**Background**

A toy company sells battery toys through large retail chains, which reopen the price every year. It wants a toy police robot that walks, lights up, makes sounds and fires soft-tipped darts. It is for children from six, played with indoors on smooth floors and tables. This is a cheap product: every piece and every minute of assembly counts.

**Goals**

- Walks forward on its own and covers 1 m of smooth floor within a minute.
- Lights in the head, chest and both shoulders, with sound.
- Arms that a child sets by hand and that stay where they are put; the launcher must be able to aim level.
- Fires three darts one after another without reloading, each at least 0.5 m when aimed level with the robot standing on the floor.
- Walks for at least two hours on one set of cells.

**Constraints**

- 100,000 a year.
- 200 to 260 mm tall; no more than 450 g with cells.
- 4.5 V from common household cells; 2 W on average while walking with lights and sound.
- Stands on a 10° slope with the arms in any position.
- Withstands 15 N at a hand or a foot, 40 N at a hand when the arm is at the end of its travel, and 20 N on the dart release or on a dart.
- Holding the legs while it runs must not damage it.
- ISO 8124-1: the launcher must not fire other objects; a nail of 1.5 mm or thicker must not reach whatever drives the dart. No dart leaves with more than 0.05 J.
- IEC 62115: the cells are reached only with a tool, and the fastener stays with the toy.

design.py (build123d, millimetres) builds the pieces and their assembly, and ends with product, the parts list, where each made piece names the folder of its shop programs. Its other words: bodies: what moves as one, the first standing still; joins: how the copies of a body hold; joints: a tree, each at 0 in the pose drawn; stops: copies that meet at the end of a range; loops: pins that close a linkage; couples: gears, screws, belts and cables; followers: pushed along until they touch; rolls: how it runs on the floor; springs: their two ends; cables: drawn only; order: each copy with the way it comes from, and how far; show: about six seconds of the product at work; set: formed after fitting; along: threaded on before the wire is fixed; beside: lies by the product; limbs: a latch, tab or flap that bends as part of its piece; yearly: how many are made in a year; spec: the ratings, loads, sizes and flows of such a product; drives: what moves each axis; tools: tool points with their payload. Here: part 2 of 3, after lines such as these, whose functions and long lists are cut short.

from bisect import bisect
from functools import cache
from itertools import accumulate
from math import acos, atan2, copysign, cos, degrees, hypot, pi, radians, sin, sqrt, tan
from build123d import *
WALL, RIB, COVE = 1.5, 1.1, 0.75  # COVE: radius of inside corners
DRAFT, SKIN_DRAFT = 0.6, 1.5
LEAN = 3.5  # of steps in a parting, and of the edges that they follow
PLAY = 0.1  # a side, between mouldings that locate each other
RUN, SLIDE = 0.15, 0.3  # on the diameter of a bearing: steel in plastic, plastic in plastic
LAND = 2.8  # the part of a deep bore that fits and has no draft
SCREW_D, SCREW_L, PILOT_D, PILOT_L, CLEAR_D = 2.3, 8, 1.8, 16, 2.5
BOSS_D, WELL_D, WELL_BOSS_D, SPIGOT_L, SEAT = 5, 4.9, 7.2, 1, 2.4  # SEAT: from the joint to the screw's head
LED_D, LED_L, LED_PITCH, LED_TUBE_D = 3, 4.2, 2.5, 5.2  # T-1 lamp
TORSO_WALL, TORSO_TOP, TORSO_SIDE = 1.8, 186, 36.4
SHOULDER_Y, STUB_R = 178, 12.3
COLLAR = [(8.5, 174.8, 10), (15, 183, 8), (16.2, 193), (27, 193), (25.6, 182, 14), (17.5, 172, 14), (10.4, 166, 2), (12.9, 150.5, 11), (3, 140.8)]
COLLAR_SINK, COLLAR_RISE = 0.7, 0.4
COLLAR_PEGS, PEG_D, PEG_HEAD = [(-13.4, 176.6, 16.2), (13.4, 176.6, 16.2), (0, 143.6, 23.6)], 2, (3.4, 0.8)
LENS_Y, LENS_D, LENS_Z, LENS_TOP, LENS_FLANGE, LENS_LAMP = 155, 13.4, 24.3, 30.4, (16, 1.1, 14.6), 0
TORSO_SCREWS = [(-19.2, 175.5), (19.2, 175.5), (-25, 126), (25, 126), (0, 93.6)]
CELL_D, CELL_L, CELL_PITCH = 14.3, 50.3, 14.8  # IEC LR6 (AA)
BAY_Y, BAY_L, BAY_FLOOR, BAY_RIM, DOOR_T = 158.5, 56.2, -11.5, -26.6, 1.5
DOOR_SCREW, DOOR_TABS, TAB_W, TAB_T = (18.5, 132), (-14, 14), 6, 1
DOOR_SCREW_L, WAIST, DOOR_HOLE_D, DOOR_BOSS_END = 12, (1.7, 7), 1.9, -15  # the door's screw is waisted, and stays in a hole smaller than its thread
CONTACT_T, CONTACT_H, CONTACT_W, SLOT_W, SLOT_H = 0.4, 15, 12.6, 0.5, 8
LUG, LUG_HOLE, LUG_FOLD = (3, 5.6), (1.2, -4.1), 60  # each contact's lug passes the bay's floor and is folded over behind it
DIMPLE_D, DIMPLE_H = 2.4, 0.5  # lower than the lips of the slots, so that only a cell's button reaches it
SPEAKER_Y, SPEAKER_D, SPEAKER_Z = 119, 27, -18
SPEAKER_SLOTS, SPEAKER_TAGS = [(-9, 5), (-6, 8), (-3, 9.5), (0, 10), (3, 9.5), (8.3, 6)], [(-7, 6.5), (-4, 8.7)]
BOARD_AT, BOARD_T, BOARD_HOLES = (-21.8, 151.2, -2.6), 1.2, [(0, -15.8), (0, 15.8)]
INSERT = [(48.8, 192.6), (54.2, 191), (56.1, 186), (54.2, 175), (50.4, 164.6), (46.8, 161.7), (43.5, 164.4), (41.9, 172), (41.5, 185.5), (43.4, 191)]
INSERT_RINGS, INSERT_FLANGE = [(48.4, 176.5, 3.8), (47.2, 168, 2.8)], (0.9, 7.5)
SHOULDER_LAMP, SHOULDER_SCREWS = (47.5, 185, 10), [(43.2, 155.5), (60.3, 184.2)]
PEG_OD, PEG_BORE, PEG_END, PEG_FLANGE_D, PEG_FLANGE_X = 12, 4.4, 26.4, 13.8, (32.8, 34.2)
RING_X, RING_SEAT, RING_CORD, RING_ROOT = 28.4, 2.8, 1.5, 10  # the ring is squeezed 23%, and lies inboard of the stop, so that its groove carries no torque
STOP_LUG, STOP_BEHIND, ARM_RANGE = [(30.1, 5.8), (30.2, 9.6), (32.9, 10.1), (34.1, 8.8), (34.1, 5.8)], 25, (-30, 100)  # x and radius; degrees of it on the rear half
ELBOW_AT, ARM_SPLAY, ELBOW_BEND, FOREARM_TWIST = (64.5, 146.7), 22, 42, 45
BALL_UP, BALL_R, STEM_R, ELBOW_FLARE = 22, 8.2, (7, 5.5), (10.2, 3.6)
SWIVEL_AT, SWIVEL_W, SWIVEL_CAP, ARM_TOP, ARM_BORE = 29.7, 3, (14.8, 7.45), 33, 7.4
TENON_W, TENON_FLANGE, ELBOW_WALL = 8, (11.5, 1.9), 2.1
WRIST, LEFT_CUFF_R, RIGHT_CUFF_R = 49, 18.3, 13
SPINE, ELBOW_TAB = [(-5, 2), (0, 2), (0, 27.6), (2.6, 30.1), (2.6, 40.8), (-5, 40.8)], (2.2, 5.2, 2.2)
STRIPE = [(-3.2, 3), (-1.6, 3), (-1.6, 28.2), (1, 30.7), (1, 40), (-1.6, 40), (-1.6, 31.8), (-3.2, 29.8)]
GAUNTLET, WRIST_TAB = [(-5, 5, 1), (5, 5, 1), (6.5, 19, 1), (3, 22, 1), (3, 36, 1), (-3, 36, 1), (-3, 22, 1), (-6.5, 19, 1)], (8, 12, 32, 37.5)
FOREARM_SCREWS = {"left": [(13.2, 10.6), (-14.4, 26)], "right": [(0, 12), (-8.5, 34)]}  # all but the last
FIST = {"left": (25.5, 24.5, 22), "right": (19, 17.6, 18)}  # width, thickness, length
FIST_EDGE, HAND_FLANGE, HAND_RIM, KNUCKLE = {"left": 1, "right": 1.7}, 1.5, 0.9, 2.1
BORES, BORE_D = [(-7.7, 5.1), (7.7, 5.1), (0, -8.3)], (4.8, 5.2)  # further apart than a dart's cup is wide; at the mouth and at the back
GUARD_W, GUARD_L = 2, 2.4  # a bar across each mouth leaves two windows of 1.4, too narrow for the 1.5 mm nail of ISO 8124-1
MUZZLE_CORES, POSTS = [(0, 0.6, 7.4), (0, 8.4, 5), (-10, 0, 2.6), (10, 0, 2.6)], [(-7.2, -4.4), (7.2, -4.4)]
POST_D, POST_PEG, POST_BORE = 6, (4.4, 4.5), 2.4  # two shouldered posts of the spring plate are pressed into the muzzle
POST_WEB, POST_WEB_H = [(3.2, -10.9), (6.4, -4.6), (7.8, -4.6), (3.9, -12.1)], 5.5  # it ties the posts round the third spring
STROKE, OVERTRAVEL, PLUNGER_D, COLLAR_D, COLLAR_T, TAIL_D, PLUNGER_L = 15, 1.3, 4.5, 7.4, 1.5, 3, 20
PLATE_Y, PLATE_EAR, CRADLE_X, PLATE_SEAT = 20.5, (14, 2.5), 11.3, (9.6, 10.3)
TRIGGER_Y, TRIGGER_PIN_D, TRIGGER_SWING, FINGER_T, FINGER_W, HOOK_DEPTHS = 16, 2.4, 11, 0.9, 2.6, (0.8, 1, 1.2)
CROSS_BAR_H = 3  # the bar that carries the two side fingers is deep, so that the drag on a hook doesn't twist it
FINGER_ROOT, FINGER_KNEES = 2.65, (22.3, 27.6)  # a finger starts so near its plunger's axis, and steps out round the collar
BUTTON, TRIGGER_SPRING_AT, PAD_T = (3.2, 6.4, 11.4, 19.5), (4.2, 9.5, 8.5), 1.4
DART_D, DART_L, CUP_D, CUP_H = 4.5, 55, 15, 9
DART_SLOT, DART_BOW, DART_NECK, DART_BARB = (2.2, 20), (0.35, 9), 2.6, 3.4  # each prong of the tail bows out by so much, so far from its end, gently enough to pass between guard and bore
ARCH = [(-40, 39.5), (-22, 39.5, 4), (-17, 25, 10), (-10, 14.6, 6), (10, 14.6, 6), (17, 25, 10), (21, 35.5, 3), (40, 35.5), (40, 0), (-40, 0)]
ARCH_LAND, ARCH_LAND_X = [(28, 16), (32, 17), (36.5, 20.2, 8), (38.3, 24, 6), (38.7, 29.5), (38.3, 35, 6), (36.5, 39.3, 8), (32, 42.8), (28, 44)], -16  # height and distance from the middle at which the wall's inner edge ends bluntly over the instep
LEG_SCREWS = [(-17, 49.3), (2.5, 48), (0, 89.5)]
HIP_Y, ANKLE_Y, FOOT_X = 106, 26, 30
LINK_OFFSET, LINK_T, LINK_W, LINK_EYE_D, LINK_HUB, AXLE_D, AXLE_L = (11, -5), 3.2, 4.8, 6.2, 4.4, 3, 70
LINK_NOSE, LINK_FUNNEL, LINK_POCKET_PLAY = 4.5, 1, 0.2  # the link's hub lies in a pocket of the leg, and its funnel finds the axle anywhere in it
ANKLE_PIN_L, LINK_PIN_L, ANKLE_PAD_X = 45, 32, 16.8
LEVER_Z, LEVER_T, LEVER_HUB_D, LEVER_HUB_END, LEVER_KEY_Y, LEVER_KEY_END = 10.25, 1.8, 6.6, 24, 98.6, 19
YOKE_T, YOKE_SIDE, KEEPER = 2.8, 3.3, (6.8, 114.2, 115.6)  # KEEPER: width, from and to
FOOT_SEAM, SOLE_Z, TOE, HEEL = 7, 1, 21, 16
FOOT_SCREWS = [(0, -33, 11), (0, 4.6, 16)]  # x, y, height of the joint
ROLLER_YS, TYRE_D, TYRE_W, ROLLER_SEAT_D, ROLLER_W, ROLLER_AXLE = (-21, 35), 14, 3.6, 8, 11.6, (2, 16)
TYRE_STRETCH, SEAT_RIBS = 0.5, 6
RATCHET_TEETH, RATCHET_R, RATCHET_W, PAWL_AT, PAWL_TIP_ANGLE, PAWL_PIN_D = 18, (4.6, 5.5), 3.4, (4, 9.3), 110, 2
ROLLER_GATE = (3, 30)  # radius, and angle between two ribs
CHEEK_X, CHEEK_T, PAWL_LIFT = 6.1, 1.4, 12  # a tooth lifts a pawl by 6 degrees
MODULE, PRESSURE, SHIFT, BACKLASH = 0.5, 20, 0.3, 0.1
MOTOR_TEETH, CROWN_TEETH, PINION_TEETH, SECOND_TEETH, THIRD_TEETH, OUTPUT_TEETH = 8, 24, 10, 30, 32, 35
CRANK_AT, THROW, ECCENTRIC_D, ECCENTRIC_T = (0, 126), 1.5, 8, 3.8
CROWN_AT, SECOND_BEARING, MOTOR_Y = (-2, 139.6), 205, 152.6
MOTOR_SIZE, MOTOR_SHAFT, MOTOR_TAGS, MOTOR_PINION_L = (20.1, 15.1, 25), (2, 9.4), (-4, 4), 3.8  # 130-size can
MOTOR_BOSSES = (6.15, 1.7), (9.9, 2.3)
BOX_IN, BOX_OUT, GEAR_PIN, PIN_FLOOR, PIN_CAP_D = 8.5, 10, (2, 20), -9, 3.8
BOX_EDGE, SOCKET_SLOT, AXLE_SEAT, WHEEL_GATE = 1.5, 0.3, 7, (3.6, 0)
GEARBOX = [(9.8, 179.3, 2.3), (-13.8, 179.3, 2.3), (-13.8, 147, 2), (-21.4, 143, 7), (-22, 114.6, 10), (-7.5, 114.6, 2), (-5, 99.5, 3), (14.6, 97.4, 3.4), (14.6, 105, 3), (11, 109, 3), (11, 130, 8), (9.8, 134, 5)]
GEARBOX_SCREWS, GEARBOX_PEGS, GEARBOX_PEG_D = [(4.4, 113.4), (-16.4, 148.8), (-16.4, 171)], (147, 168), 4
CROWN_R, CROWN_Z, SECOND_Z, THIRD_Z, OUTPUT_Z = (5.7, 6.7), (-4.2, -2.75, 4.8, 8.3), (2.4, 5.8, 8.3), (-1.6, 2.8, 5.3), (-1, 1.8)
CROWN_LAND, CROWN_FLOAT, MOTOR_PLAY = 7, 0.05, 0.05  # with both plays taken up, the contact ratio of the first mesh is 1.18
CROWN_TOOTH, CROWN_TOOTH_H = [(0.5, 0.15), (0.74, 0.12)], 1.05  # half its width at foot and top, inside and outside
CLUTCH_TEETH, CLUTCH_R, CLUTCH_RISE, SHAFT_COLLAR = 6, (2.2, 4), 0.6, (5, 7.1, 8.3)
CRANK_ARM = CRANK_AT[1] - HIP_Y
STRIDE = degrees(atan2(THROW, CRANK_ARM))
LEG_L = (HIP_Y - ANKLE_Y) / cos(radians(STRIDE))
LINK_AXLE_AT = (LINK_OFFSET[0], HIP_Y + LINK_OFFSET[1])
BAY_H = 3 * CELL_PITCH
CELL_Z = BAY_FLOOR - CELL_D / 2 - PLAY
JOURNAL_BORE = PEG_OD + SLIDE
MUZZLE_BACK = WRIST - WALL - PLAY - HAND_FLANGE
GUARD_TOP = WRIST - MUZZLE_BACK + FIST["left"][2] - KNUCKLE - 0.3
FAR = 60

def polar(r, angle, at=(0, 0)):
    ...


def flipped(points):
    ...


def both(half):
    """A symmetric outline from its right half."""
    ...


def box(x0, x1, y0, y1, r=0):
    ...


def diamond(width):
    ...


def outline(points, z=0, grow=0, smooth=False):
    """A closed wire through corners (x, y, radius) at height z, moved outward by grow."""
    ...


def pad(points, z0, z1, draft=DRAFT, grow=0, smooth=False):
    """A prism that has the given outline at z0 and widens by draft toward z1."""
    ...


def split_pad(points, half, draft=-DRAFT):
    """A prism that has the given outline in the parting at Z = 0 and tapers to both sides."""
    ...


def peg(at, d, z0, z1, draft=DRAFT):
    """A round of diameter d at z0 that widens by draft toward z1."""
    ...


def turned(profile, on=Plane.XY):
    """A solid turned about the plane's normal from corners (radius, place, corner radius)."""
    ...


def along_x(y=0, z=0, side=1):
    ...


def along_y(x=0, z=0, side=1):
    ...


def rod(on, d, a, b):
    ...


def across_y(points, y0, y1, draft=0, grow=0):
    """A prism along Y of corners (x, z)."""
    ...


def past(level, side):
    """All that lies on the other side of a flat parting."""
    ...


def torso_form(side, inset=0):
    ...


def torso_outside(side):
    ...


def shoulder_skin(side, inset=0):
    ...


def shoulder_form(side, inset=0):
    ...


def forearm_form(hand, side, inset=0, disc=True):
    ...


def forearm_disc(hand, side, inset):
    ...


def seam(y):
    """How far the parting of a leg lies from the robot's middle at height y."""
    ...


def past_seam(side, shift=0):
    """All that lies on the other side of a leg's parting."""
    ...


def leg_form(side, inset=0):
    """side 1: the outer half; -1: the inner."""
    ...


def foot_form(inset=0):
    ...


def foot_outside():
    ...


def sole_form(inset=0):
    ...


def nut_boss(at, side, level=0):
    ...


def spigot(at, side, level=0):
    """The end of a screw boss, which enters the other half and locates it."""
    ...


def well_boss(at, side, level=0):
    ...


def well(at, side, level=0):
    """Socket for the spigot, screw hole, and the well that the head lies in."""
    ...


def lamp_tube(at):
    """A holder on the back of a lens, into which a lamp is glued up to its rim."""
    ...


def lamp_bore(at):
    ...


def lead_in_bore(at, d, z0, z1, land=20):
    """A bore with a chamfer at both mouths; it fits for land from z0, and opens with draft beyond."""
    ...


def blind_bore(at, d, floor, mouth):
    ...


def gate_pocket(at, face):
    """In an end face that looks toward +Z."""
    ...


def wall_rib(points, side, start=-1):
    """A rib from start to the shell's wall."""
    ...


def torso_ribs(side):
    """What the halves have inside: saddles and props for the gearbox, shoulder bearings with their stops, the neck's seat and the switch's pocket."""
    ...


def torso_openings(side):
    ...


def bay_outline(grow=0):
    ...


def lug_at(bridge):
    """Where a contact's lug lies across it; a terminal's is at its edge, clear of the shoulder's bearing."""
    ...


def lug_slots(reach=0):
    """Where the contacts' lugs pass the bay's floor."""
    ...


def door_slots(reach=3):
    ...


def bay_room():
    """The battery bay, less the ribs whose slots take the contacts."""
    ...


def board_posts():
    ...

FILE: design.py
def make_torso_rear():
    speaker, bottom, (x, y) = (0, SPEAKER_Y), BAY_Y - BAY_H / 2, DOOR_SCREW
    with BuildPart() as half:
        add(torso_outside(-1))
        bay = pad(bay_outline(WALL + 0.1), BAY_RIM - DOOR_T, BAY_FLOOR + WALL)
        add([bay, peg(DOOR_SCREW, BOSS_D + 1, BAY_RIM, -18)])
        inside = torso_ribs(-1) + [well_boss(p, -1) for p in TORSO_SCREWS] + [pad(bay_outline(WALL + 0.1), BAY_FLOOR + WALL, -30)]
        inside += [peg(p, BOSS_D - 0.6, BOARD_AT[2], -20) for p in board_posts()] + [pad(box(x - BOSS_D / 2, x + BOSS_D / 2, y - BOSS_D / 2, bottom + 2, 2.2), DOOR_BOSS_END, -30)]
        inside.append(peg(speaker, SPEAKER_D + 2.2, SPEAKER_Z + 1.4, -30) - [peg(speaker, SPEAKER_D + 0.15, SPEAKER_Z, 0), peg(speaker, SPEAKER_D - 2, -31, 0)])
        add(torso_form(-1, TORSO_WALL) - inside, mode=Mode.SUBTRACT)
        add(torso_openings(-1), mode=Mode.SUBTRACT)
        add([bay_room(), pad(box(-BAY_L / 2, BAY_L / 2, bottom - 8, bottom + 1), BAY_RIM, BAY_RIM - 3, 0), *door_slots()], mode=Mode.SUBTRACT)
        holes = [well(p, -1) for p in TORSO_SCREWS] + [peg(p, PILOT_D + 0.1, BOARD_AT[2] + 1, BAY_FLOOR + 0.9, -DRAFT) for p in board_posts()] + lug_slots()
        holes += [peg(DOOR_SCREW, PILOT_D - 0.06, DOOR_BOSS_END + 1, -30), peg(DOOR_SCREW, CLEAR_D + 0.3, BAY_RIM - DOOR_T + WAIST[1], -30)]  # the undone thread floats in the wider part
        holes += [pad(box(-w, w, SPEAKER_Y + y - 0.7, SPEAKER_Y + y + 0.7, 0.6), SPEAKER_Z - 1, -30, 0) for y, w in SPEAKER_SLOTS]
        add(holes, mode=Mode.SUBTRACT)
    return half.part


def make_battery_door():
    top, bottom, half = BAY_Y + BAY_H / 2, BAY_Y - BAY_H / 2 - WALL, BAY_L / 2 - 0.1
    with BuildPart() as door:
        with BuildSketch(Plane.XY.offset(BAY_RIM)):
            with Locations((0, (top + bottom) / 2)):
                RectangleRounded(2 * half, top - bottom, 0.6)
            with Locations((DOOR_SCREW[0], DOOR_SCREW[1] + 2)):
                SlotCenterToCenter(4, BOSS_D + 1, rotation=90)
            with Locations(DOOR_SCREW):
                Circle(DOOR_HOLE_D / 2, mode=Mode.SUBTRACT)
        extrude(amount=-DOOR_T)
        with BuildSketch(Plane.XY.offset(BAY_RIM)):
            with Locations([(x, top - 0.3) for x in DOOR_TABS]):
                RectangleRounded(TAB_W, 3.6, 0.6)
        extrude(amount=TAB_T)
        add([pad(box(-6, 6, y, y + 0.6), BAY_RIM - DOOR_T - 0.4, BAY_RIM - DOOR_T, 30) for y in (bottom + 4, bottom + 6.5, bottom + 9)])  # thumb grip
    return door.part


def collar(staked=True):
    lens = (0, LENS_Y)
    with BuildPart() as trim:
        add(torso_form(1, -COLLAR_RISE) & pad(both(COLLAR), 0.1, 32, 0.3))
        pegs = [peg(p[:2], PEG_D, p[2], 32) for p in COLLAR_PEGS]
        ring = peg(lens, LENS_FLANGE[0] - 0.2, LENS_Z + LENS_FLANGE[1], 32) & pad(box(-LENS_FLANGE[2] / 2, LENS_FLANGE[2] / 2, 0, 200), 20, 33, 0)
        add(torso_form(1, COLLAR_SINK - 0.04) - pegs - ring, mode=Mode.SUBTRACT)
        r = LENS_D / 2 + PLAY
        add(turned([(0, 20), (r, 20), (r, LENS_Z + 2.4), (r + 3, LENS_Z + 4.4), (0, LENS_Z + 4.4)], Plane((*lens, 0))), mode=Mode.SUBTRACT)
        d, h = PEG_HEAD if staked else (PEG_D, PEG_HEAD[1] * (PEG_HEAD[0] / PEG_D) ** 2)
        add([peg(p[:2], d, p[2], p[2] - h, -DRAFT) for p in COLLAR_PEGS])
    return trim.part


def make_collar():
    return collar()


def make_chest_lens():
    r, rise = LENS_D / 2, LENS_TOP - LENS_Z
    with BuildPart() as lens:
        with BuildSketch(Plane.XZ):
            with BuildLine():
                Polyline((r, 2.8), (r, LENS_FLANGE[1]), (LENS_FLANGE[0] / 2, LENS_FLANGE[1]), (LENS_FLANGE[0] / 2, 0), (r - 1.3, 0), (r - 1.35, 2.2))
                RadiusArc((r - 1.35, 2.2), (LED_TUBE_D / 2, rise - 1.8), -7)
                Polyline((LED_TUBE_D / 2, rise - 1.8), (LED_TUBE_D / 2 - 0.1, LENS_LAMP), (0, LENS_LAMP), (0, rise))
                TangentArc((0, rise), (r, 2.8), tangent=(1, 0))
            make_face()
        revolve(axis=Axis.Z)
        Box(LENS_FLANGE[2], LENS_FLANGE[0] - 1, 20, mode=Mode.INTERSECT)  # flats against turning, and for the gate
        add(lamp_bore((0, 0, LENS_LAMP)), mode=Mode.SUBTRACT)
    return lens.part


# ---- Shoulders and arms
def in_arm(shape):
    """From the upper arm's axes, Y up its length, into the left shoulder's."""
    return Pos(*ELBOW_AT) * Rot(0, 0, ARM_SPLAY) * shape


def arm_form(grow=0):
    """Ball and stem of an upper arm."""
    r = BALL_R + grow
    with BuildPart() as form:
        with BuildSketch():
            with Locations((0, BALL_UP)):
                Circle(r)
            Polygon((-1, -8), (STEM_R[0] + grow + 0.7, -8), (STEM_R[1] + grow, BALL_UP - 4), (-1, BALL_UP - 4), align=None)
            split(bisect_by=Plane.YZ)
        revolve(axis=Axis.Y)
    return form.part


def ring_groove(at):
    """Corners of the groove for a friction ring in a journal."""
    r, g, w = PEG_OD / 2, RING_ROOT / 2, RING_CORD * 0.63
    return [(r, at - w - 0.05), (g, at - w), (g, at + w), (r, at + w + 0.05)]


def shoulder_peg(side):
    r, flange, (near, far) = PEG_OD / 2, PEG_FLANGE_D / 2, PEG_FLANGE_X
    return turned([(0, PEG_END - 0.3), (r - 0.4, PEG_END), (r, PEG_END + 0.4), *ring_groove(RING_X), (r, near), (flange, near + 0.1), (flange, far - 0.05), (r, far),
                   (r, TORSO_SIDE + 0.3), (r + 2, TORSO_SIDE + 0.4), (r + 2, TORSO_SIDE + 1.6), (0, TORSO_SIDE + 1.6)], along_x(SHOULDER_Y, 0, side))


def stop_lug(side):
    """A sector on each half of the peg, from the parting below the axis. The one that meets a stop presses on the other, so both halves carry the torque."""
    section = [(x, SHOULDER_Y - r) for x, r in STOP_LUG]
    return Solid.revolve(Face(outline(section)), 180 - ARM_RANGE[1] if side > 0 else STOP_BEHIND, Axis((0, SHOULDER_Y, 0), (-side, 0, 0)))


@cache
def shoulder_half(side):
    """The rear half has the cradle in which the upper arm swivels."""
    with BuildPart() as half:
        add(shoulder_form(side))
        inside = [(nut_boss if side > 0 else well_boss)(p, side) for p in SHOULDER_SCREWS]
        if side < 0:
            cradle = wall_rib(box(-24, 16, SWIVEL_AT - SWIVEL_W / 2, SWIVEL_AT + SWIVEL_W / 2 - 0.1), side)
            inside.append(in_arm(cradle - rod(along_y(0, 0, side), JOURNAL_BORE, BALL_UP, ARM_TOP)))
        add(shoulder_form(side, WALL) - inside, mode=Mode.SUBTRACT)
        add(shoulder_peg(side))
        add([past(0, side), rod(along_x(SHOULDER_Y, 0, side), PEG_BORE, PEG_END - 1, TORSO_SIDE + 4), in_arm(arm_form(SLIDE / 2).rotate(Axis.Y, side * 90))], mode=Mode.SUBTRACT)
        if side > 0:
            add(pad(INSERT, 20, 5, smooth=True), mode=Mode.SUBTRACT)
            add([spigot(p, side) for p in SHOULDER_SCREWS])
        else:
            add([well(p, side) for p in SHOULDER_SCREWS], mode=Mode.SUBTRACT)
        add(stop_lug(side))
    return half.part


def make_swivel_cap():
    """Closes the cradle round the upper arm's ring; the foot of the shoulder's insert holds it down."""
    w, high = SWIVEL_CAP
    with BuildPart() as cap:
        with BuildSketch():
            add(Face(outline(both([(w / 2, 0), (w / 2, high, 4.8)]))))
            Circle(JOURNAL_BORE / 2, mode=Mode.SUBTRACT)
        extrude(amount=SWIVEL_W / 2 - 0.05, both=True)
    return cap.part


def make_left_shoulder_front():
    return shoulder_half(1)


def make_left_shoulder_rear():
    return shoulder_half(-1)


def make_right_shoulder_front():
    return mirror(shoulder_half(1), Plane.YZ)


def make_right_shoulder_rear():
    return mirror(shoulder_half(-1), Plane.YZ)


@cache
def make_left_insert():
    rim, foot = INSERT_FLANGE
    with BuildPart() as insert:
        add(shoulder_skin(1, -0.2) & pad(INSERT, 20, foot + 1, grow=-PLAY, smooth=True))
        add(shoulder_skin(1, -0.7) & Part([peg((x, y), 2 * r - 1, 20, 12, 5) for x, y, r in INSERT_RINGS]))
        add(shoulder_skin(1, WALL + 0.12) & pad(INSERT, 20, foot, 1.2, rim - 0.15, True))
        add((shoulder_skin(1, 1) & pad(INSERT, 20, foot - 1, 3, -1.6, True)) - lamp_tube(SHOULDER_LAMP), mode=Mode.SUBTRACT)
        add(lamp_bore(SHOULDER_LAMP), mode=Mode.SUBTRACT)
    return insert.part


def make_right_insert():
    return mirror(make_left_insert(), Plane.YZ)


def in_elbow(shape):
    """From the axes of an untwisted forearm into the upper arm's, which is bent toward its own X."""
    return Rot(0, 0, 180 + ELBOW_BEND) * shape


def arm_bore(out=1):
    return turned([(0, -8), (ARM_BORE / 2 - 0.4, -8), (ARM_BORE / 2, ARM_TOP), (ARM_BORE / 2, ARM_TOP + out), (0, ARM_TOP + out)], along_y()) - in_elbow(pad(box(-30, 30, -1.7, 30), -30, 30, 0))


def make_upper_arm():
    """A journal with a ring and a flange swivels in the shoulder; a square tenon holds the forearm."""
    (flange, thick), (flare, high), r, head = TENON_FLANGE, ELBOW_FLARE, PEG_OD / 2, SWIVEL_AT + SWIVEL_W / 2 + 0.1
    with BuildPart() as arm:
        add(arm_form())
        for s in (1, -1):  # a ridge down the front, half on each side of the parting
            add(pad([(STEM_R[0] - 2, 2), (STEM_R[0] + 0.5, 2), (STEM_R[1] + 0.8, BALL_UP - 9), (STEM_R[1] - 1, BALL_UP - 9)], 0, s * 0.8, -20))
        add(in_elbow(turned([(0, 1), (flare, 1), (flare, -1.3), (flare / 2, -high), (0, -high)], along_y())))
        add(in_elbow(split_pad(box(-30, 30, -0.35, 30), 12, DRAFT)), mode=Mode.SUBTRACT)
        add(turned([(0, BALL_UP), (r, BALL_UP), *ring_groove(SWIVEL_AT), (r, head), (PEG_FLANGE_D / 2, head + 0.05), (PEG_FLANGE_D / 2, ARM_TOP - 0.1), (0, ARM_TOP)], along_y()))
        add(in_elbow(split_pad(box(-TENON_W / 2, TENON_W / 2, -0.8, ELBOW_WALL + 0.6), TENON_W / 2)))
        plate = split_pad(box(-flange / 2, flange / 2, ELBOW_WALL + 0.15, ELBOW_WALL + 0.15 + thick), flange)
        add(in_elbow(plate & across_y(box(-flange / 2 - 0.1, flange / 2 + 0.1, -flange / 2, flange / 2, 2), 0, 6)))
        add(arm_bore(), mode=Mode.SUBTRACT)
    return arm.part


def wrist_outline(hand):
    w, t, _ = FIST[hand]
    return box(-w / 2, w / 2, -t / 2, t / 2, t * 0.41)


def button_window():
    """The button's back meets its sloping edge at the end of the swing."""
    back = lambda z: TRIGGER_Y - (TRIGGER_Y - BUTTON[1]) / cos(radians(TRIGGER_SWING)) + z * tan(radians(TRIGGER_SWING - DRAFT))
    front, half = BUTTON[2] + 0.2, BUTTON[0] / 2 + 0.3
    return Plane.YZ * pad([(back(-9), -9), (front, -9), (front, -22), (back(-22), -22)], -half, half, 0)


def launcher_ribs(side):
    """Cradles for the trigger's pins, and a wall behind the spring plate."""
    cradle = box(CRADLE_X, CRADLE_X + 1.2, TRIGGER_Y - 5.5, PLATE_Y + 4)
    back = wall_rib(box(-CRADLE_X - 0.5, CRADLE_X + 0.5, PLATE_Y - 0.12 - WALL, PLATE_Y - 0.12), side)
    notch = pad(box(-PLATE_SEAT[0], PLATE_SEAT[0], TRIGGER_Y, PLATE_Y + 2), -side * 2, PLATE_SEAT[1] if side > 0 else -33, -DRAFT)
    return [wall_rib(cradle, side), wall_rib(flipped(cradle), side), back - notch]


def launcher_posts(side):
    """The post that the trigger rests on, or the seat and guide of its spring."""
    x, y, seat = TRIGGER_SPRING_AT
    if side < 0:
        return [peg((x, y), 2.6, -PAD_T / 2, -20)]
    return [peg((x, y), 4.4, seat, 20), peg((x, y), 1.4, seat - 3, seat + 0.5, 12)]


def launcher_rooms(side, ribs):
    """The inside of the left forearm, rounded where ribs meet the barrel."""
    barrel, cuff = ((forearm_form("left", side, WALL, False) - past(-side * 0.5, side)) - ribs).solids().sort_by(Axis.Y)
    roots = [e for f in barrel.faces().filter_by(GeomType.REVOLUTION) for e in f.edges() if e.center().Z * side > 0]
    return [barrel.fillet(COVE, roots), cuff, forearm_disc("left", side, WALL) - ribs]


def forearm_half(hand, side):
    screws = FOREARM_SCREWS[hand]
    with BuildPart() as half:
        add(forearm_form(hand, side))
        if side > 0 and hand == "left":
            add(forearm_form(hand, side, -0.8, False) & pad(SPINE, 20, 8, 2))
            add(pad(STRIPE, 5, 25) - forearm_form(hand, side, -0.3, False), mode=Mode.SUBTRACT)
        if side > 0 and hand == "right":
            add(forearm_form(hand, side, -1.2, False) & pad(GAUNTLET, 20, 8, 3))
            add(forearm_form(hand, side, -0.8, False) & pad(box(-WRIST_TAB[1], -WRIST_TAB[0], *WRIST_TAB[2:], 0.6), 16, 2, 2))
        tab = box(8, 20, *ELBOW_TAB[:2])
        add(forearm_form(hand, side, -0.7, False) & pad(tab if hand == "left" else flipped(tab), side * ELBOW_TAB[2], -side, 3))
        inside = [(nut_boss if side > 0 else well_boss)(p, side) for p in screws]
        ribs = [wall_rib(box(-20, 20, *span), side) for span in ((-1, ELBOW_WALL), (MUZZLE_BACK - 1.35, MUZZLE_BACK - 0.15))]
        if hand == "left":
            for room in launcher_rooms(side, ribs + launcher_ribs(side)):
                add(room - (inside + launcher_posts(side)), mode=Mode.SUBTRACT)
        else:
            add(forearm_form(hand, side, WALL) - (inside + ribs), mode=Mode.SUBTRACT)
        add([past(0, side), across_y(diamond(TENON_W + 0.1), -2, 3), across_y(wrist_outline(hand), MUZZLE_BACK - 2, WRIST + 2, 0, PLAY)], mode=Mode.SUBTRACT)
        if hand == "left":
            ears = pad(box(-PLATE_EAR[0], PLATE_EAR[0], PLATE_Y - PLAY, PLATE_Y + WALL + PLAY), side * (PLATE_EAR[1] + PLAY), -side, 6)
            add([ears, rod(along_x(TRIGGER_Y, 0, side), TRIGGER_PIN_D + SLIDE, -CRADLE_X - 2, CRADLE_X + 2)], mode=Mode.SUBTRACT)
            if side < 0:
                add(button_window(), mode=Mode.SUBTRACT)
        if side > 0:
            add([spigot(p, side) for p in screws])
        else:
            add([well(p, side) for p in screws], mode=Mode.SUBTRACT)
    return half.part


def make_left_forearm_top():
    return forearm_half("left", 1)


def make_left_forearm_bottom():
    return forearm_half("left", -1)


def make_right_forearm_top():
    return forearm_half("right", 1)


def make_right_forearm_bottom():
    return forearm_half("right", -1)


def fist_form(hand, inset=0):
    """Along Z from the back of its flange; the knuckles lie at the far end."""
    w, t, length = FIST[hand]
    end, edge = WRIST - MUZZLE_BACK + length - KNUCKLE, FIST_EDGE[hand]
    rings = [(0.5 - inset, 0), (end - 4, -0.3), (end - 1.4, -0.4 * edge), (end, -edge)]
    return Solid.make_loft([outline(wrist_outline(hand), z - inset * (k > 1), grow - inset) for k, (z, grow) in enumerate(rings)], ruled=True)


def fist(hand):
    w, t, length = FIST[hand]
    end, pitch, joint = WRIST - MUZZLE_BACK + length, (w - 4.5) / 4, (t - 4.5) / 3
    with BuildPart() as part:
        add(fist_form(hand))
        flange = [(0, -0.3), (0.3, 0), (HAND_FLANGE - 0.3, 0), (HAND_FLANGE, -0.3)]
        add(Solid.make_loft([outline(wrist_outline(hand), z, HAND_RIM + grow) for z, grow in flange], ruled=True))
        joints = []
        for i in range(4):  # four curled fingers of three joints each
            for j in range(3):
                x, y, outer = (i - 1.5) * pitch, (j - 1) * joint, (i in (0, 3)) + (j != 1)
                near = 0.9 if outer == 2 else 1
                top = end - 0.9 * outer
                joints.append(pad(box(x * near - pitch / 2 + 0.8, x * near + pitch / 2 - 0.8, y * near - joint / 2 + 0.8, y * near + joint / 2 - 0.8), top, top - 2.6, 28))
        add(pad(wrist_outline(hand), end - 6, end + 1, -DRAFT, -0.75) & (joints[0] + joints[1:]))
        gaps = [pad([(x, s * (t / 2 - 0.1)), (x + 2, s * (t / 2 + 2)), (x - 2, s * (t / 2 + 2))], end - 13, end - 1, 3.5) for x in (-pitch, 0, pitch) for s in (1, -1)]
        add(gaps, mode=Mode.SUBTRACT)
    return part.part


def make_right_hand():
    with BuildPart() as hand:
        add(fist("right"))
        add(fist_form("right", WALL), mode=Mode.SUBTRACT)
    return hand.part


def make_muzzle():
    """Only a dart's slit tail passes the guard in a mouth and reaches the plunger."""
    depth, under, d = WRIST - MUZZLE_BACK + FIST["left"][2], GUARD_TOP - GUARD_L, POST_PEG[0]
    mouth, r, half = BORE_D[0] / 2, BORE_D[1] / 2, GUARD_W / 2
    with BuildPart() as muzzle:
        add(fist("left"))
        add([peg((x, y), across, -1, depth - 4.4, -DRAFT) for x, y, across in MUZZLE_CORES], mode=Mode.SUBTRACT)
        socket = [(0, -1), (d / 2 + 0.4, -1), (d / 2 + 0.3, 0), (d / 2 - 0.04, 0.3), (d / 2 - 0.04, LAND + 0.3), (d / 2 - 0.25, depth - 4.4), (0, depth - 4.4)]
        add([turned(socket, Plane((*p, 0))) for p in POSTS], mode=Mode.SUBTRACT)
        bore = turned([(0, -1), (r + 0.3, -1), (r + 0.3, 0), (r, 0.4), (mouth, under), (mouth, GUARD_TOP), (mouth + 0.1, depth + 1), (0, depth + 1)])
        bore -= across_y(both([(half, under), (half, GUARD_TOP - 0.8), (half - 0.6, GUARD_TOP)]), -r - 1, r + 1)
        with Locations(BORES):
            add(bore, mode=Mode.SUBTRACT)
    return muzzle.part


def make_plunger():
    """Along Y from the front of its collar."""
    r, c, t, guide = PLUNGER_D / 2, COLLAR_D / 2, TAIL_D / 2, 1.85
    shoulder, tail = PLATE_Y + WALL + STROKE + OVERTRAVEL - MUZZLE_BACK, PLATE_Y - 0.3 - MUZZLE_BACK
    with BuildPart() as plunger:
        add(turned([(0, tail), (t - 0.4, tail), (t, tail + 0.5), (t, shoulder), (guide, shoulder), (guide, -COLLAR_T), (c - 0.5, -COLLAR_T), (c, -COLLAR_T + 0.6), (c, 0),
                    (r, 0), (r, PLUNGER_L - 0.3), (r - 0.3, PLUNGER_L), (0, PLUNGER_L)], along_y()))
        add([pad(box(-0.6, 0.6, 0.8, PLUNGER_L - 1.5, 0.5), s * 0.7, s * 3, 3) for s in (1, -1)], mode=Mode.SUBTRACT)
    return plunger.part


def make_spring_plate():
    """Its posts enter the muzzle before the springs press, and make the launcher one cartridge. The trigger's fingers pass under it and through its notch."""
    w, (ear, high), notch = CRADLE_X - 0.15, PLATE_EAR, FINGER_W / 2 + 0.3
    low, top = (BORES[k][1] + FINGER_ROOT - 0.25 for k in (0, 2))
    long, r, tip, hole = MUZZLE_BACK - PLATE_Y, POST_PEG[0] / 2, MUZZLE_BACK - PLATE_Y + POST_PEG[1], (TAIL_D + SLIDE) / 2
    with BuildPart() as plate:
        with BuildSketch():
            Polygon(*both([(4, -PLATE_SEAT[1] - 2), (w, -7.5), (w, -high), (ear - 0.1, -high), (ear - 0.1, high), (w, high), (w, low - 1.2), (w - 1, low), (notch, low), (notch, top)]), align=None)
        extrude(amount=WALL)
        add(pad(both(POST_WEB), WALL + POST_WEB_H, 1))
        with Locations(POSTS):
            add(turned([(0, 1), (POST_D / 2 + 0.25, 1), (POST_D / 2, long), (r + 0.1, long), (r, long + 0.2), (r, long + LAND + 0.2), (r - 0.3, tip), (0, tip)]))
            add(peg((0, 0), POST_BORE, tip + 0.1, -1), mode=Mode.SUBTRACT)
        with Locations(BORES):
            add(turned([(0, -1), (hole, -1), (hole, WALL - 0.3), (hole + 0.3, WALL), (hole + 0.3, WALL + 1), (0, WALL + 1)]), mode=Mode.SUBTRACT)
    return plate.part


def finger_line(bore, depth=0):
    """Corners (y, z) of the face that a finger turns to its plunger, or of a line so deep in the finger."""
    near, far = (-bore[1] - r - depth for r in (FINGER_ROOT, COLLAR_D / 2 + 0.4))
    return [(PLATE_Y - 1.7, near), (FINGER_KNEES[0], near), (FINGER_KNEES[1], far), (MUZZLE_BACK - STROKE, far)]


def trigger_post(y0, y1, foot):
    """It carries the third finger, widens toward its foot, and tilts for draft; y0 and y1 hold at the height of the cross bar."""
    top, bar = (finger_line(BORES[k])[0][1] + 0.3 for k in (2, 0))
    ends = [(z, FINGER_W / 2 + (top - z) * tan(radians(LEAN)), (z - bar) * tan(radians(DRAFT))) for z in (foot, top)]
    return Solid.make_loft([outline(box(-half, half, y0 + tilt, y1 + tilt), z) for z, half, tilt in ends], ruled=True)


def trigger_step(foot):
    """The room before a face that leans from the cross bar up to the trigger's barrel, and leaves a flat on it."""
    bar = finger_line(BORES[0])[0][1] + 0.3
    return pad(box(-CRADLE_X, CRADLE_X, TRIGGER_Y + 2, MUZZLE_BACK), foot, 2, LEAN, (foot - bar) * tan(radians(LEAN)))


def make_trigger():
    """A rocker with three springy hooks of stepped depth, so that the darts leave in turn.
    Each finger's root lies on the line of the pull on its hook, so that the pull doesn't bend it off."""
    root, half = PLATE_Y - 0.7, FINGER_W / 2
    deck = finger_line(BORES[0])[0][1]
    with BuildPart() as trigger:
        r, end = TRIGGER_PIN_D / 2, CRADLE_X - 0.15
        add(turned([(0, -end - 1.8), (r - 0.3, -end - 1.8), (r, -end - 1.5), (r, -end), (r + 0.6, -end), (r + 0.6, end), (r, end), (r, end + 1.5), (r - 0.3, end + 1.8), (0, end + 1.8)], along_x(TRIGGER_Y)))
        add(trigger_step(deck), mode=Mode.SUBTRACT)
        add(pad(box(-BUTTON[0] / 2, BUTTON[0] / 2, *BUTTON[1:3], 1), 1.1, -BUTTON[3], -DRAFT))
        add(across_y(both([(half + 0.1, 1.1), (half - 0.05, deck - 1.2)]), BUTTON[2] - 1, TRIGGER_Y + 2.3))
        add(trigger_post(TRIGGER_Y + 2, root, deck))
        add(pad(box(BORES[0][0] - half, BORES[1][0] + half, TRIGGER_Y + 2, root), deck + 0.3, deck + 0.3 - CROSS_BAR_H, 0))
        x, y, _ = TRIGGER_SPRING_AT
        add(pad(box(0, x + 1.9, y - 2.2, TRIGGER_Y), -PAD_T / 2, PAD_T / 2, 0))
        add(turned([(0, 0), (1.4, 0), (1.35, 3), (1, 3.5), (0, 3.5)], Plane((x, y, 0))))  # the spring stands on it while the forearm is open
        for bore, depth in zip(BORES, HOOK_DEPTHS):
            face, back = finger_line(bore), finger_line(bore, FINGER_T)
            (y, z), rise = face[-1], depth + 0.4
            hook = [(y, z + rise), (y + 0.5, z + rise), (y + 1 + 1.8 * rise, z), (y + 1 + 1.8 * rise, z - FINGER_T)]
            add(Plane.YZ * pad(face + hook + back[-2::-1], bore[0] - half + 0.05, bore[0] + half - 0.05, 0))
    return trigger.part

def make_dart_shaft():
    """Along Y from the shoulder under its barb. The two prongs of its tail straddle the guard, and spring against the bore, so that it stays in a hanging arm."""
    r, tail, (slot, long), (bow, back) = DART_D / 2, DART_L - 5, DART_SLOT, DART_BOW
    root = tail - long
    line = [(0, root), (bow, tail - back), (0, tail)]
    with BuildPart() as shaft:
        add(turned([(0, -5), (1, -5), (DART_BARB / 2, -2.6), (DART_NECK / 2, -2.6), (DART_NECK / 2, 0), (r, 0), (r, root), (0, root)], along_y()))
        prong = Solid.make_loft([Wire.make_circle(r, along_y(x).offset(y)) for x, y in line], ruled=True)
        prong &= split_pad([(slot / 2, root - 1), *((slot / 2 + x, y) for x, y in line), (slot / 2, tail + 1), (DART_D, tail + 1), (DART_D, root - 1)], DART_D)
        add([prong, prong.mirror(Plane.YZ)])
    return shaft.part


def make_dart_cup():
    r, neck, barb = CUP_D / 2, DART_NECK / 2 + 0.02, DART_BARB / 2 + 0.03
    with BuildPart() as cup:
        with BuildSketch(Plane.XZ):
            with BuildLine():
                RadiusArc((r - 0.5, 0), (1, 2), -13)
                Polyline((1, 2), (0, 2), (0, CUP_H - 5.2), (0.97, CUP_H - 5.2), (barb, CUP_H - 2.58), (neck, CUP_H - 2.58), (neck, CUP_H), (2.55, CUP_H), (2.7, 3.2))
                RadiusArc((2.7, 3.2), (r, 0.7), 16)
                Polyline((r, 0.7), (r, 0), (r - 0.5, 0))
            make_face()
        revolve(axis=Axis.Z)
    return cup.part


# ---- Legs and feet
def tube(at, d, bore, z0, z1):
    return peg(at, d, z0, z1) - peg(at, bore, z0 - copysign(1, z1 - z0), z1 + copysign(1, z1 - z0), -DRAFT)


def link_pocket(z0, z1, draft, grow=0):
    """The room that the link's hub sweeps in the leg, through a whole stride."""
    r, travel = LINK_EYE_D / 2 + LINK_POCKET_PLAY, hypot(*LINK_OFFSET) * sin(radians(STRIDE))
    return Pos(*LINK_AXLE_AT) * Rot(0, 0, bearing((0, 0), LINK_OFFSET)) * pad(box(-r, r, -r - travel, r + travel, r - 0.1), z0, z1, draft, grow)


@cache
def leg_half(side):
    hip, key, far = (0, HIP_Y), (0, LEVER_KEY_Y), 30 + side * 30
    screws = [(p, side, seam(p[1])) for p in LEG_SCREWS]
    with BuildPart() as half:
        add(leg_form(side))
        inside = [(nut_boss if side > 0 else well_boss)(*s) for s in screws]
        inside.append(tube((0, HIP_Y - LEG_L), 6.2, AXLE_D + 2 * RUN, FOOT_X + side * (ANKLE_PAD_X + 0.2), far))
        if side > 0:
            inside += [tube(hip, 6, AXLE_D + RUN + 0.27, LEVER_HUB_END, far), tube(LINK_AXLE_AT, 7.6, 5.2, FOOT_X + LINK_HUB / 2 + 0.2, far)]
            inside += [tube(p, d, PILOT_D, AXLE_L / 2 + 0.3, far) for p, d in ((hip, 4.6), (LINK_AXLE_AT, 6.4))]  # steps that keep the axles centred
        else:
            inside += [peg(hip, LEVER_HUB_D + 2.4, 30, far), peg(key, WELL_BOSS_D, LEVER_KEY_END + SEAT - SPIGOT_L, far), link_pocket(30, far, DRAFT, 1.3)]
            inside.append(pad(box(LINK_AXLE_AT[0] + 2, 25, LINK_AXLE_AT[1] - 3.5, LINK_AXLE_AT[1] + 3.5), 30, far))  # ties the pocket to the wall
        add(leg_form(side, WALL) - inside, mode=Mode.SUBTRACT)
        add([past_seam(side), pad(ARCH, seam(0) - side * 2, far, 0.3)], mode=Mode.SUBTRACT)
        add(Plane.YZ * pad(ARCH_LAND, ARCH_LAND_X, -FAR, 0), mode=Mode.SUBTRACT)
        if side > 0:
            add([spigot(*s) for s in screws])
        else:
            add([well(*s) for s in screws], mode=Mode.SUBTRACT)
            add([peg(hip, LEVER_HUB_D - 0.1, 28, 5), peg(key, BOSS_D + 0.1, LEVER_KEY_END, 5), peg(key, CLEAR_D, 5, 25, 0), peg(LINK_AXLE_AT, 5, 30, 5)], mode=Mode.SUBTRACT)
            add(link_pocket(FOOT_X - LINK_NOSE - 0.2, FOOT_X, 8), mode=Mode.SUBTRACT)
    return half.part


def make_left_leg_outer():
    return leg_half(1)


def make_left_leg_inner():
    return leg_half(-1)


def make_right_leg_outer():
    return mirror(leg_half(1), Plane.XY)


def make_right_leg_inner():
    return mirror(leg_half(-1), Plane.XY)


def make_leg_lever():
    """A closed yoke for the eccentric, on a hub that runs on the hip axle; from the axle and the gearbox side."""
    slot, travel, key = ECCENTRIC_D + SLIDE, 2 * THROW + 0.6, (0, LEVER_KEY_Y - HIP_Y)
    with BuildPart() as lever:
        with BuildSketch():
            Polygon(*both([(6, 0), (slot / 2 + YOKE_SIDE - 0.2, CRANK_ARM - travel / 2)]), align=None)
            with Locations((0, CRANK_ARM)):
                SlotCenterToCenter(travel, slot + 2 * YOKE_SIDE, rotation=90)
                SlotCenterToCenter(travel, slot, rotation=90, mode=Mode.SUBTRACT)
        extrude(amount=YOKE_T)
        add(pad(both([(3.4, key[1] - 3.2, 3), (6, 0)]), 0, LEVER_T, 0))
        add([peg((0, 0), LEVER_HUB_D - 0.15, LEVER_HUB_END - LEVER_Z, LEVER_T), peg(key, BOSS_D, LEVER_KEY_END - LEVER_Z, LEVER_T)])
        add([lead_in_bore((0, 0), AXLE_D + RUN, 0, LEVER_HUB_END - LEVER_Z, 6), lead_in_bore(key, PILOT_D, 0, LEVER_KEY_END - LEVER_Z)], mode=Mode.SUBTRACT)
    return lever.part


def make_leg_link():
    """The long side of its hub, with the funnel, lies toward the gearbox."""
    with BuildPart() as link:
        with BuildSketch():
            with Locations((0, 0), (0, -LEG_L)):
                Circle(LINK_EYE_D / 2)
            with Locations((0, -LEG_L / 2)):
                Rectangle(LINK_W, LEG_L)
        extrude(amount=LINK_T / 2, both=True)
        Cylinder(LINK_EYE_D / 2, LINK_HUB)
        add(peg((0, 0), LINK_EYE_D, -LINK_HUB / 2, -LINK_NOSE, -DRAFT))
        add(peg((0, 0), AXLE_D + RUN, LINK_FUNNEL - LINK_NOSE, -LINK_NOSE - 0.1, 45), mode=Mode.SUBTRACT)
        add([lead_in_bore((0, 0), AXLE_D + RUN, -LINK_NOSE, LINK_HUB / 2), lead_in_bore((0, -LEG_L), AXLE_D + RUN, -LINK_T / 2, LINK_T / 2)], mode=Mode.SUBTRACT)
    return link.part


def foot_pins():
    """Place and height of the ankle pin and the link pin."""
    return (0, ANKLE_Y), (LINK_OFFSET[0], ANKLE_Y + LINK_OFFSET[1])


def cheeks(y0, y1, z0, z1):
    return [pad(p, z0, z1) for p in (box(CHEEK_X, CHEEK_X + CHEEK_T, y0, y1), box(-CHEEK_X - CHEEK_T, -CHEEK_X, y0, y1))]


def foot_bearings(side):
    """Half bearings for the rollers' axles and the pawls' pins."""
    spots = [(y, FOOT_SEAM, ROLLER_AXLE[0] + RUN) for y in ROLLER_YS] + [(y + PAWL_AT[0], FOOT_SEAM + PAWL_AT[1], PAWL_PIN_D + SLIDE) for y in ROLLER_YS]
    return [rod(along_x(y, z, side), d, -CHEEK_X - 2.2, CHEEK_X + 2.2) for y, z, d in spots]


def pawl_nose():
    """Corners about the pawl's pins, from its tip; the fifth and sixth bound its back."""
    tip = Vector(polar(RATCHET_R[0] + 0.2, PAWL_TIP_ANGLE)) - Vector(PAWL_AT)
    return [tip + v for v in ((0, 0), (0.25, 0.12), (2.2, 2.1))] + [Vector(0.8, -1.2), Vector(-0.6, 1.4)] + [tip + v for v in ((0.9, 3.8), (-0.3, 1.4))]


def pawl_stop(y):
    """A rib between the cheeks, on whose end the back of a lifted pawl lies flat: however the toy is turned, the pawl falls back."""
    near, far = (p.rotate(Axis.Z, -PAWL_LIFT) for p in pawl_nose()[4:6])
    a, b = far + (near - far) * 0.02, far + (near - far) * 0.26
    rib = [(a.X, a.Y), (b.X, b.Y), (b.X + 0.35, 30), (a.X - 0.35, 30)]
    return Plane.YZ * (Pos(y + PAWL_AT[0], FOOT_SEAM + PAWL_AT[1]) * pad(rib, -CHEEK_X - 0.5, CHEEK_X + 0.5, 0))


def make_foot_upper():
    link_y, link_z = foot_pins()[1]
    with BuildPart() as foot:
        add(foot_outside())
        lug = Plane.YZ * pad([(-3.2, 9), (3.2, 9), (2.8, ANKLE_Y + 2.8, 2.6), (-2.8, ANKLE_Y + 2.8, 2.6)], -20, 20, 0)
        add(lug & pad(box(-ANKLE_PAD_X, ANKLE_PAD_X, -5, 5), ANKLE_Y + 4, 8))
        inside = [nut_boss(p[:2], 1, p[2]) - past(p[2] - SPIGOT_L, 1) for p in FOOT_SCREWS] + cheeks(link_y - 3.5, link_y + 6, link_z - 3.5, 45)
        for y in ROLLER_YS:
            inside += cheeks(y - 3.5, y + 1.7, FOOT_SEAM - 2, 45) + cheeks(y + 1, y + 6.5, FOOT_SEAM + PAWL_AT[1], 45) + [pawl_stop(y)]
        add(foot_form(WALL) - inside, mode=Mode.SUBTRACT)
        slot = pad(box(-LINK_T / 2 - 0.2, LINK_T / 2 + 0.2, link_y - 4, link_y + 4, 0.5), link_z + 4, 45, 0)
        add([past(FOOT_SEAM, 1), slot, *foot_bearings(1), *(rod(along_x(*p), AXLE_D - 0.04, -20, 20) for p in foot_pins())], mode=Mode.SUBTRACT)
    return foot.part


def make_sole():
    with BuildPart() as sole:
        add(sole_form())
        inside = [c for y in ROLLER_YS for c in cheeks(y - 6.5, y + 6.5, FOOT_SEAM + PAWL_AT[1], 0)] + [peg(p[:2], WELL_BOSS_D, p[2], 0) for p in FOOT_SCREWS]
        add(sole_form(WALL) - inside, mode=Mode.SUBTRACT)
        add(past(FOOT_SEAM, -1), mode=Mode.SUBTRACT)
        add([c for y in ROLLER_YS for c in cheeks(y + 1.95, y + 6, FOOT_SEAM + PAWL_AT[1], FOOT_SEAM)] + [peg(p[:2], WELL_BOSS_D, p[2], FOOT_SEAM) for p in FOOT_SCREWS])
        windows = [pad(box(-CHEEK_X + 0.45, CHEEK_X - 0.45, y - 5.9, y + 5.9), 0, SOLE_Z + WALL + 1, 0) for y in ROLLER_YS]
        add([*windows, *foot_bearings(-1), *(well(p[:2], -1, p[2]) for p in FOOT_SCREWS)], mode=Mode.SUBTRACT)
    return sole.part


def make_roller():
    (low, high), pitch = RATCHET_R, 360 / RATCHET_TEETH
    with BuildPart() as roller:
        with BuildSketch():
            faces = [PAWL_TIP_ANGLE + 2 + k * pitch for k in range(RATCHET_TEETH)]
            Polygon(*(p for a in faces for p in (polar(low, a), polar(high, a), polar(high, a + 3))), align=None)
        extrude(amount=RATCHET_W / 2, both=True)
        r, end = ROLLER_SEAT_D / 2, ROLLER_W / 2
        add(turned([(0, -end), (r - 0.4, -end), (r, 0.5 - end), (r, end - 0.5), (r - 0.4, end), (0, end)]))
        with PolarLocations(r - 0.15, SEAT_RIBS):  # they bite into the tyres
            add(pad(diamond(0.6), 0.7 - end, end - 0.7, 0))
        add([lead_in_bore((0, 0), ROLLER_AXLE[0] - 0.04, -end, end), gate_pocket(polar(*ROLLER_GATE), end)], mode=Mode.SUBTRACT)
    return roller.part


def make_tyre():
    r, w = (ROLLER_SEAT_D - TYRE_STRETCH) / 2, TYRE_W / 2
    with BuildPart() as tyre:
        add(turned([(r, -w), (TYRE_D / 2, -w, 0.9), (TYRE_D / 2, w, 0.9), (r, w)]))
    return tyre.part


def make_pawl():
    """About its pins; its nose lies in a gap of the ratchet."""
    with BuildPart() as pawl:
        add(pad([(p.X, p.Y) for p in pawl_nose()], -1.3, 1.3, 0))
        r, end = PAWL_PIN_D / 2, CHEEK_X - 0.25
        add(turned([(0, -end - 1.8), (r - 0.3, -end - 1.8), (r, -end - 1.5), (r, -end), (1.6, -end), (1.75, 0), (1.6, end), (r, end), (r, end + 1.5), (r - 0.3, end + 1.8), (0, end + 1.8)]))
    return pawl.part


# ---- Gearbox
def gear(teeth, z0, z1):
    """Involute teeth, the first toward +X. Pinions are shifted out, wheels in, and the wheels give the backlash."""
    small, alpha, r = teeth <= PINION_TEETH, radians(PRESSURE), MODULE * teeth / 2
    shift = SHIFT if small else -SHIFT
    base, root, tip = r * cos(alpha), r + MODULE * (shift - 1.25), r + MODULE * (shift + {MOTOR_TEETH: 0.85, PINION_TEETH: 0.95}.get(teeth, 1))
    involute = lambda a: tan(a) - a
    width = lambda at: degrees((MODULE * (pi / 2 + 2 * shift * tan(alpha)) - BACKLASH * (not small)) / 2 / r + involute(alpha) - involute(acos(min(base / at, 1))))
    start, edges = max(root, base), []
    for k in range(teeth):
        a, radii = 360 * k / teeth, (start, (start + tip) / 2, tip)
        up, down = [polar(q, a - width(q)) for q in radii], [polar(q, a + width(q)) for q in radii[::-1]]
        after = a + 360 / teeth - width(start)
        gap = [down[2], *([polar(root, a + width(start)), polar(root, after)] if root < base - 0.05 else []), polar(start, after)]
        edges += [Edge.make_three_point_arc(*up), Edge.make_line(up[2], down[0]), Edge.make_three_point_arc(*down), *(Edge.make_line(p, q) for p, q in zip(gap, gap[1:]))]
    return Solid.extrude(Face(Wire(edges)).moved(Pos(0, 0, z0)), (0, 0, z1 - z0))


def gear_centres():
    """The crown wheel's, the second and the third gear's."""
    second = polar(MODULE * (PINION_TEETH + SECOND_TEETH) / 2, SECOND_BEARING, CROWN_AT)
    a, b, d = MODULE * (PINION_TEETH + THIRD_TEETH) / 2, MODULE * (PINION_TEETH + OUTPUT_TEETH) / 2, hypot(second[0] - CRANK_AT[0], second[1] - CRANK_AT[1])
    return CROWN_AT, second, polar(a, bearing(second, CRANK_AT) - degrees(acos((a * a + d * d - b * b) / (2 * a * d))), second)


def bearing(a, b):
    return degrees(atan2(b[1] - a[1], b[0] - a[0]))


def gear_turns():
    """How the crown wheel, the second and the third gear stand, so that their teeth mesh."""
    turns, at, turn = [], CRANK_AT, 0
    for centre, teeth in zip(gear_centres()[::-1], (OUTPUT_TEETH, THIRD_TEETH, SECOND_TEETH)):
        line = bearing(at, centre)
        at, turn = centre, line + 180 + 180 / PINION_TEETH - (turn - line) * teeth / PINION_TEETH
        turns.insert(0, turn)
    return turns


def make_motor_pinion():
    with BuildPart() as pinion:
        add(gear(MOTOR_TEETH, 0, MOTOR_PINION_L))
        add(peg((0, 0), 5.2, MOTOR_PINION_L, MOTOR_PINION_L + 1.5, 0))
        add(lead_in_bore((0, 0), MOTOR_SHAFT[0] - 0.05, -1, MOTOR_PINION_L + 1.5), mode=Mode.SUBTRACT)
    return pinion.part


def make_crown_gear():
    back, root, neck, end = CROWN_Z
    with BuildPart() as crown:
        add([peg((0, 0), 2 * CROWN_R[1] + 0.3, back, root, 0), peg((0, 0), 6.2, neck, root), gear(PINION_TEETH, neck, end)])
        tooth = Solid.make_loft([Plane.YZ * outline([(-foot, root - 0.1), (foot, root - 0.1), (top, root + CROWN_TOOTH_H), (-top, root + CROWN_TOOTH_H)], r) for r, (foot, top) in zip(CROWN_R, CROWN_TOOTH)], ruled=True)
        with PolarLocations(0, CROWN_TEETH):
            add(tooth)
        add(lead_in_bore((0, 0), GEAR_PIN[0] + RUN, end, back, CROWN_LAND), mode=Mode.SUBTRACT)
    return crown.part


def compound_gear(teeth, levels):
    with BuildPart() as wheel:
        add([gear(PINION_TEETH, *levels[:2]), gear(teeth, *levels[1:])])
        add([lead_in_bore((0, 0), GEAR_PIN[0] + RUN, levels[0], levels[2]), gate_pocket(WHEEL_GATE, levels[2])], mode=Mode.SUBTRACT)
    return wheel.part


def make_second_gear():
    return compound_gear(SECOND_TEETH, SECOND_Z)


def make_third_gear():
    return compound_gear(THIRD_TEETH, THIRD_Z)


def clutch_ridge(reach):
    z = OUTPUT_Z[0]
    return Plane.YZ * pad([(-CLUTCH_RISE - 0.35, z + 0.2), (CLUTCH_RISE + 0.35, z + 0.2), (0.15, z - CLUTCH_RISE), (-0.15, z - CLUTCH_RISE)], CLUTCH_R[0] - reach, CLUTCH_R[1] + reach, 0)


def make_output_gear():
    with BuildPart() as wheel:
        add(gear(OUTPUT_TEETH, *OUTPUT_Z))
        with PolarLocations(0, CLUTCH_TEETH):
            add(clutch_ridge(-0.15))
        add(lead_in_bore((0, 0), AXLE_D + RUN, *OUTPUT_Z), mode=Mode.SUBTRACT)
    return wheel.part


def make_clutch_hub():
    z, back = OUTPUT_Z[0], -SHAFT_COLLAR[2]
    with BuildPart() as hub:
        add(turned([(0, back), (2.7, back), (2.8, z - 2), (CLUTCH_R[1], z - 2), (CLUTCH_R[1], z), (0, z)]))
        with PolarLocations(0, CLUTCH_TEETH):
            add(clutch_ridge(0.1), mode=Mode.SUBTRACT)
        add(lead_in_bore((0, 0), AXLE_D - 0.05, back, z), mode=Mode.SUBTRACT)
    return hub.part


def crankshaft_profile():
    r, end, (d, low, high) = AXLE_D / 2, LEVER_Z + ECCENTRIC_T, SHAFT_COLLAR
    return [(0, -end), (r - 0.3, -end), (r, 0.4 - end), (r, low), (d / 2, low), (d / 2, high), (r, high), (r, end - 0.4), (r - 0.3, end), (0, end)]


def make_crankshaft():
    with BuildPart() as shaft:
        add(turned(crankshaft_profile()))
    return shaft.part


def make_eccentric():
    r = ECCENTRIC_D / 2
    with BuildPart() as eccentric:
        add(turned([(0, 0), (r, 0), (r, ECCENTRIC_T - 0.5), (r - 0.5, ECCENTRIC_T), (0, ECCENTRIC_T)], Plane((-THROW, 0, 0))))
        add([lead_in_bore((0, 0), AXLE_D - 0.05, 0, ECCENTRIC_T), peg((-THROW - r / 2, 0), 1.6, 1.2, ECCENTRIC_T + 1)], mode=Mode.SUBTRACT)
    return eccentric.part


def motor_window():
    top = MOTOR_Y + MOTOR_SIZE[2]
    return box(CROWN_AT[0] - 6, CROWN_AT[0] + 6, top - 4, top - 0.5, 0.5)


def round_floor(solid, side, r):
    """Rounds the edges of the face that lies furthest from the parting."""
    return solid.fillet(r, solid.faces().sort_by(Axis.Z)[-1 if side > 0 else 0].edges())


def gearbox_half(side):
    """The right half (-1) carries pins and axles and takes the screws. The pins stand in blind holes, so none can work out.
    The left half passes the axles with play; the middle spigot locates it, and the other two lie in slots and only keep it from turning."""
    x, top, (inner, *ears) = CROWN_AT[0], MOTOR_Y + MOTOR_SIZE[2], GEARBOX_SCREWS
    floor, fit = (PIN_FLOOR + GEAR_PIN[1] + PLAY, PLAY) if side > 0 else (PIN_FLOOR, -0.04)
    ends = [z + RUN for z in (CROWN_Z[3], SECOND_Z[2], THIRD_Z[2])] if side > 0 else [CROWN_Z[0] - CROWN_FLOAT, SECOND_Z[0] - RUN, THIRD_Z[0] - RUN]
    with BuildPart() as half:
        add(round_floor(pad(GEARBOX, 0, side * BOX_OUT, -DRAFT), side, BOX_EDGE))
        add([peg(p, WELL_BOSS_D - 0.8 * (side < 0), 0, SEAT if side > 0 else -7, -DRAFT) for p in ears])
        add([peg((0, y), GEARBOX_PEG_D - 0.1, side * (BOX_OUT + 2.2), side * BOX_OUT, 1) for y in GEARBOX_PEGS])
        rooms = pad(GEARBOX, -side * 0.5, side * BOX_IN, -DRAFT, -1.4) - wall_rib(box(-20, 20, MOTOR_Y - 1.45, MOTOR_Y - 0.15), side)
        inside = [(well_boss if side > 0 else nut_boss)(inner, side)]
        inside += [wall_rib(box(x - 6, x + 6, y, y + RIB), side, MOTOR_SIZE[1] / 2 + 0.05) for y in (MOTOR_Y + 3, top - 7)]
        inside += [peg(p, 6, -side, side * 12) for p in ((0, HIP_Y), LINK_AXLE_AT)]
        add([round_floor(room, side, COVE) - inside for room in rooms.solids()], mode=Mode.SUBTRACT)
        add([peg(p, 4.4, z, side * BOX_IN) for p, z in zip(gear_centres(), ends)])
        if side > 0:
            add([peg(p, PIN_CAP_D, floor + 0.9, BOX_OUT) for p in gear_centres()])
        holes = [rod(along_y(x, 0, side), d + MOTOR_PLAY, y - 2, y + 2) for (d, _), y in zip(MOTOR_BOSSES, (MOTOR_Y - 1, top + 1))]
        holes += [blind_bore(p, GEAR_PIN[0] + fit, floor, z) for p, z in zip(gear_centres(), ends)]
        holes += [lead_in_bore(CRANK_AT, AXLE_D + RUN, side * BOX_OUT, side * BOX_IN)]
        axle, land = (AXLE_D + 2 * PLAY, LAND) if side > 0 else (AXLE_D + fit, AXLE_SEAT)
        holes += [lead_in_bore(p, axle, side * BOX_OUT, 0, land) for p in ((0, HIP_Y), LINK_AXLE_AT)]
        add(holes, mode=Mode.SUBTRACT)
        if side > 0:
            with BuildSketch():
                with Locations(inner, ears[1]):
                    SlotCenterToCenter(SOCKET_SLOT, BOSS_D + 0.12, rotation=90)
            extrude(amount=SPIGOT_L, mode=Mode.SUBTRACT)
            add([well(p, side) for p in GEARBOX_SCREWS], mode=Mode.SUBTRACT)
        else:
            add([pad(motor_window(), -BOX_IN + 0.5, -12, 0), *(peg(p, PILOT_D - 0.08, 1, -8) for p in ears)], mode=Mode.SUBTRACT)
            add([spigot(p, side) for p in GEARBOX_SCREWS])
    return half.part


def make_gearbox_left():
    return gearbox_half(1)


def make_gearbox_right():
    return gearbox_half(-1)


# ---- Electrics
def contact_outline(bridge):
    """The flat blank: X across the cells, Y up from the bay's floor, which its lug passes."""
    half, (w, long), x = (CONTACT_W + CELL_PITCH * bridge) / 2, LUG, lug_at(bridge)
    corners = [(x - w / 2, -long, 0.8), (x + w / 2, -long, 0.8), (x + w / 2, 0, 0.3), (half, 0, 0.8), (half, CONTACT_H, 0.8), (-half, CONTACT_H, 0.8)]
    return corners + ([(-half, 0, 0.8), (x - w / 2, 0, 0.3)] if bridge else [])


def dimples(bridge):
    """One for each cell: it meets the button, or locates the spring."""
    return [(x, BAY_FLOOR - CELL_Z) for x in ((-CELL_PITCH / 2, CELL_PITCH / 2) if bridge else (0,))]


def contact_blank(bridge):
    with BuildPart() as plate:
        add(pad(contact_outline(bridge), 0, CONTACT_T, 0))
        for z, mode in ((CONTACT_T, Mode.ADD), (0, Mode.SUBTRACT)):
            add([peg(p, DIMPLE_D, z + DIMPLE_H, z, 45) for p in dimples(bridge)], mode=mode)
        if not bridge:
            with Locations((lug_at(bridge), LUG_HOLE[1])):
                Hole(LUG_HOLE[0] / 2)
    return plate.part
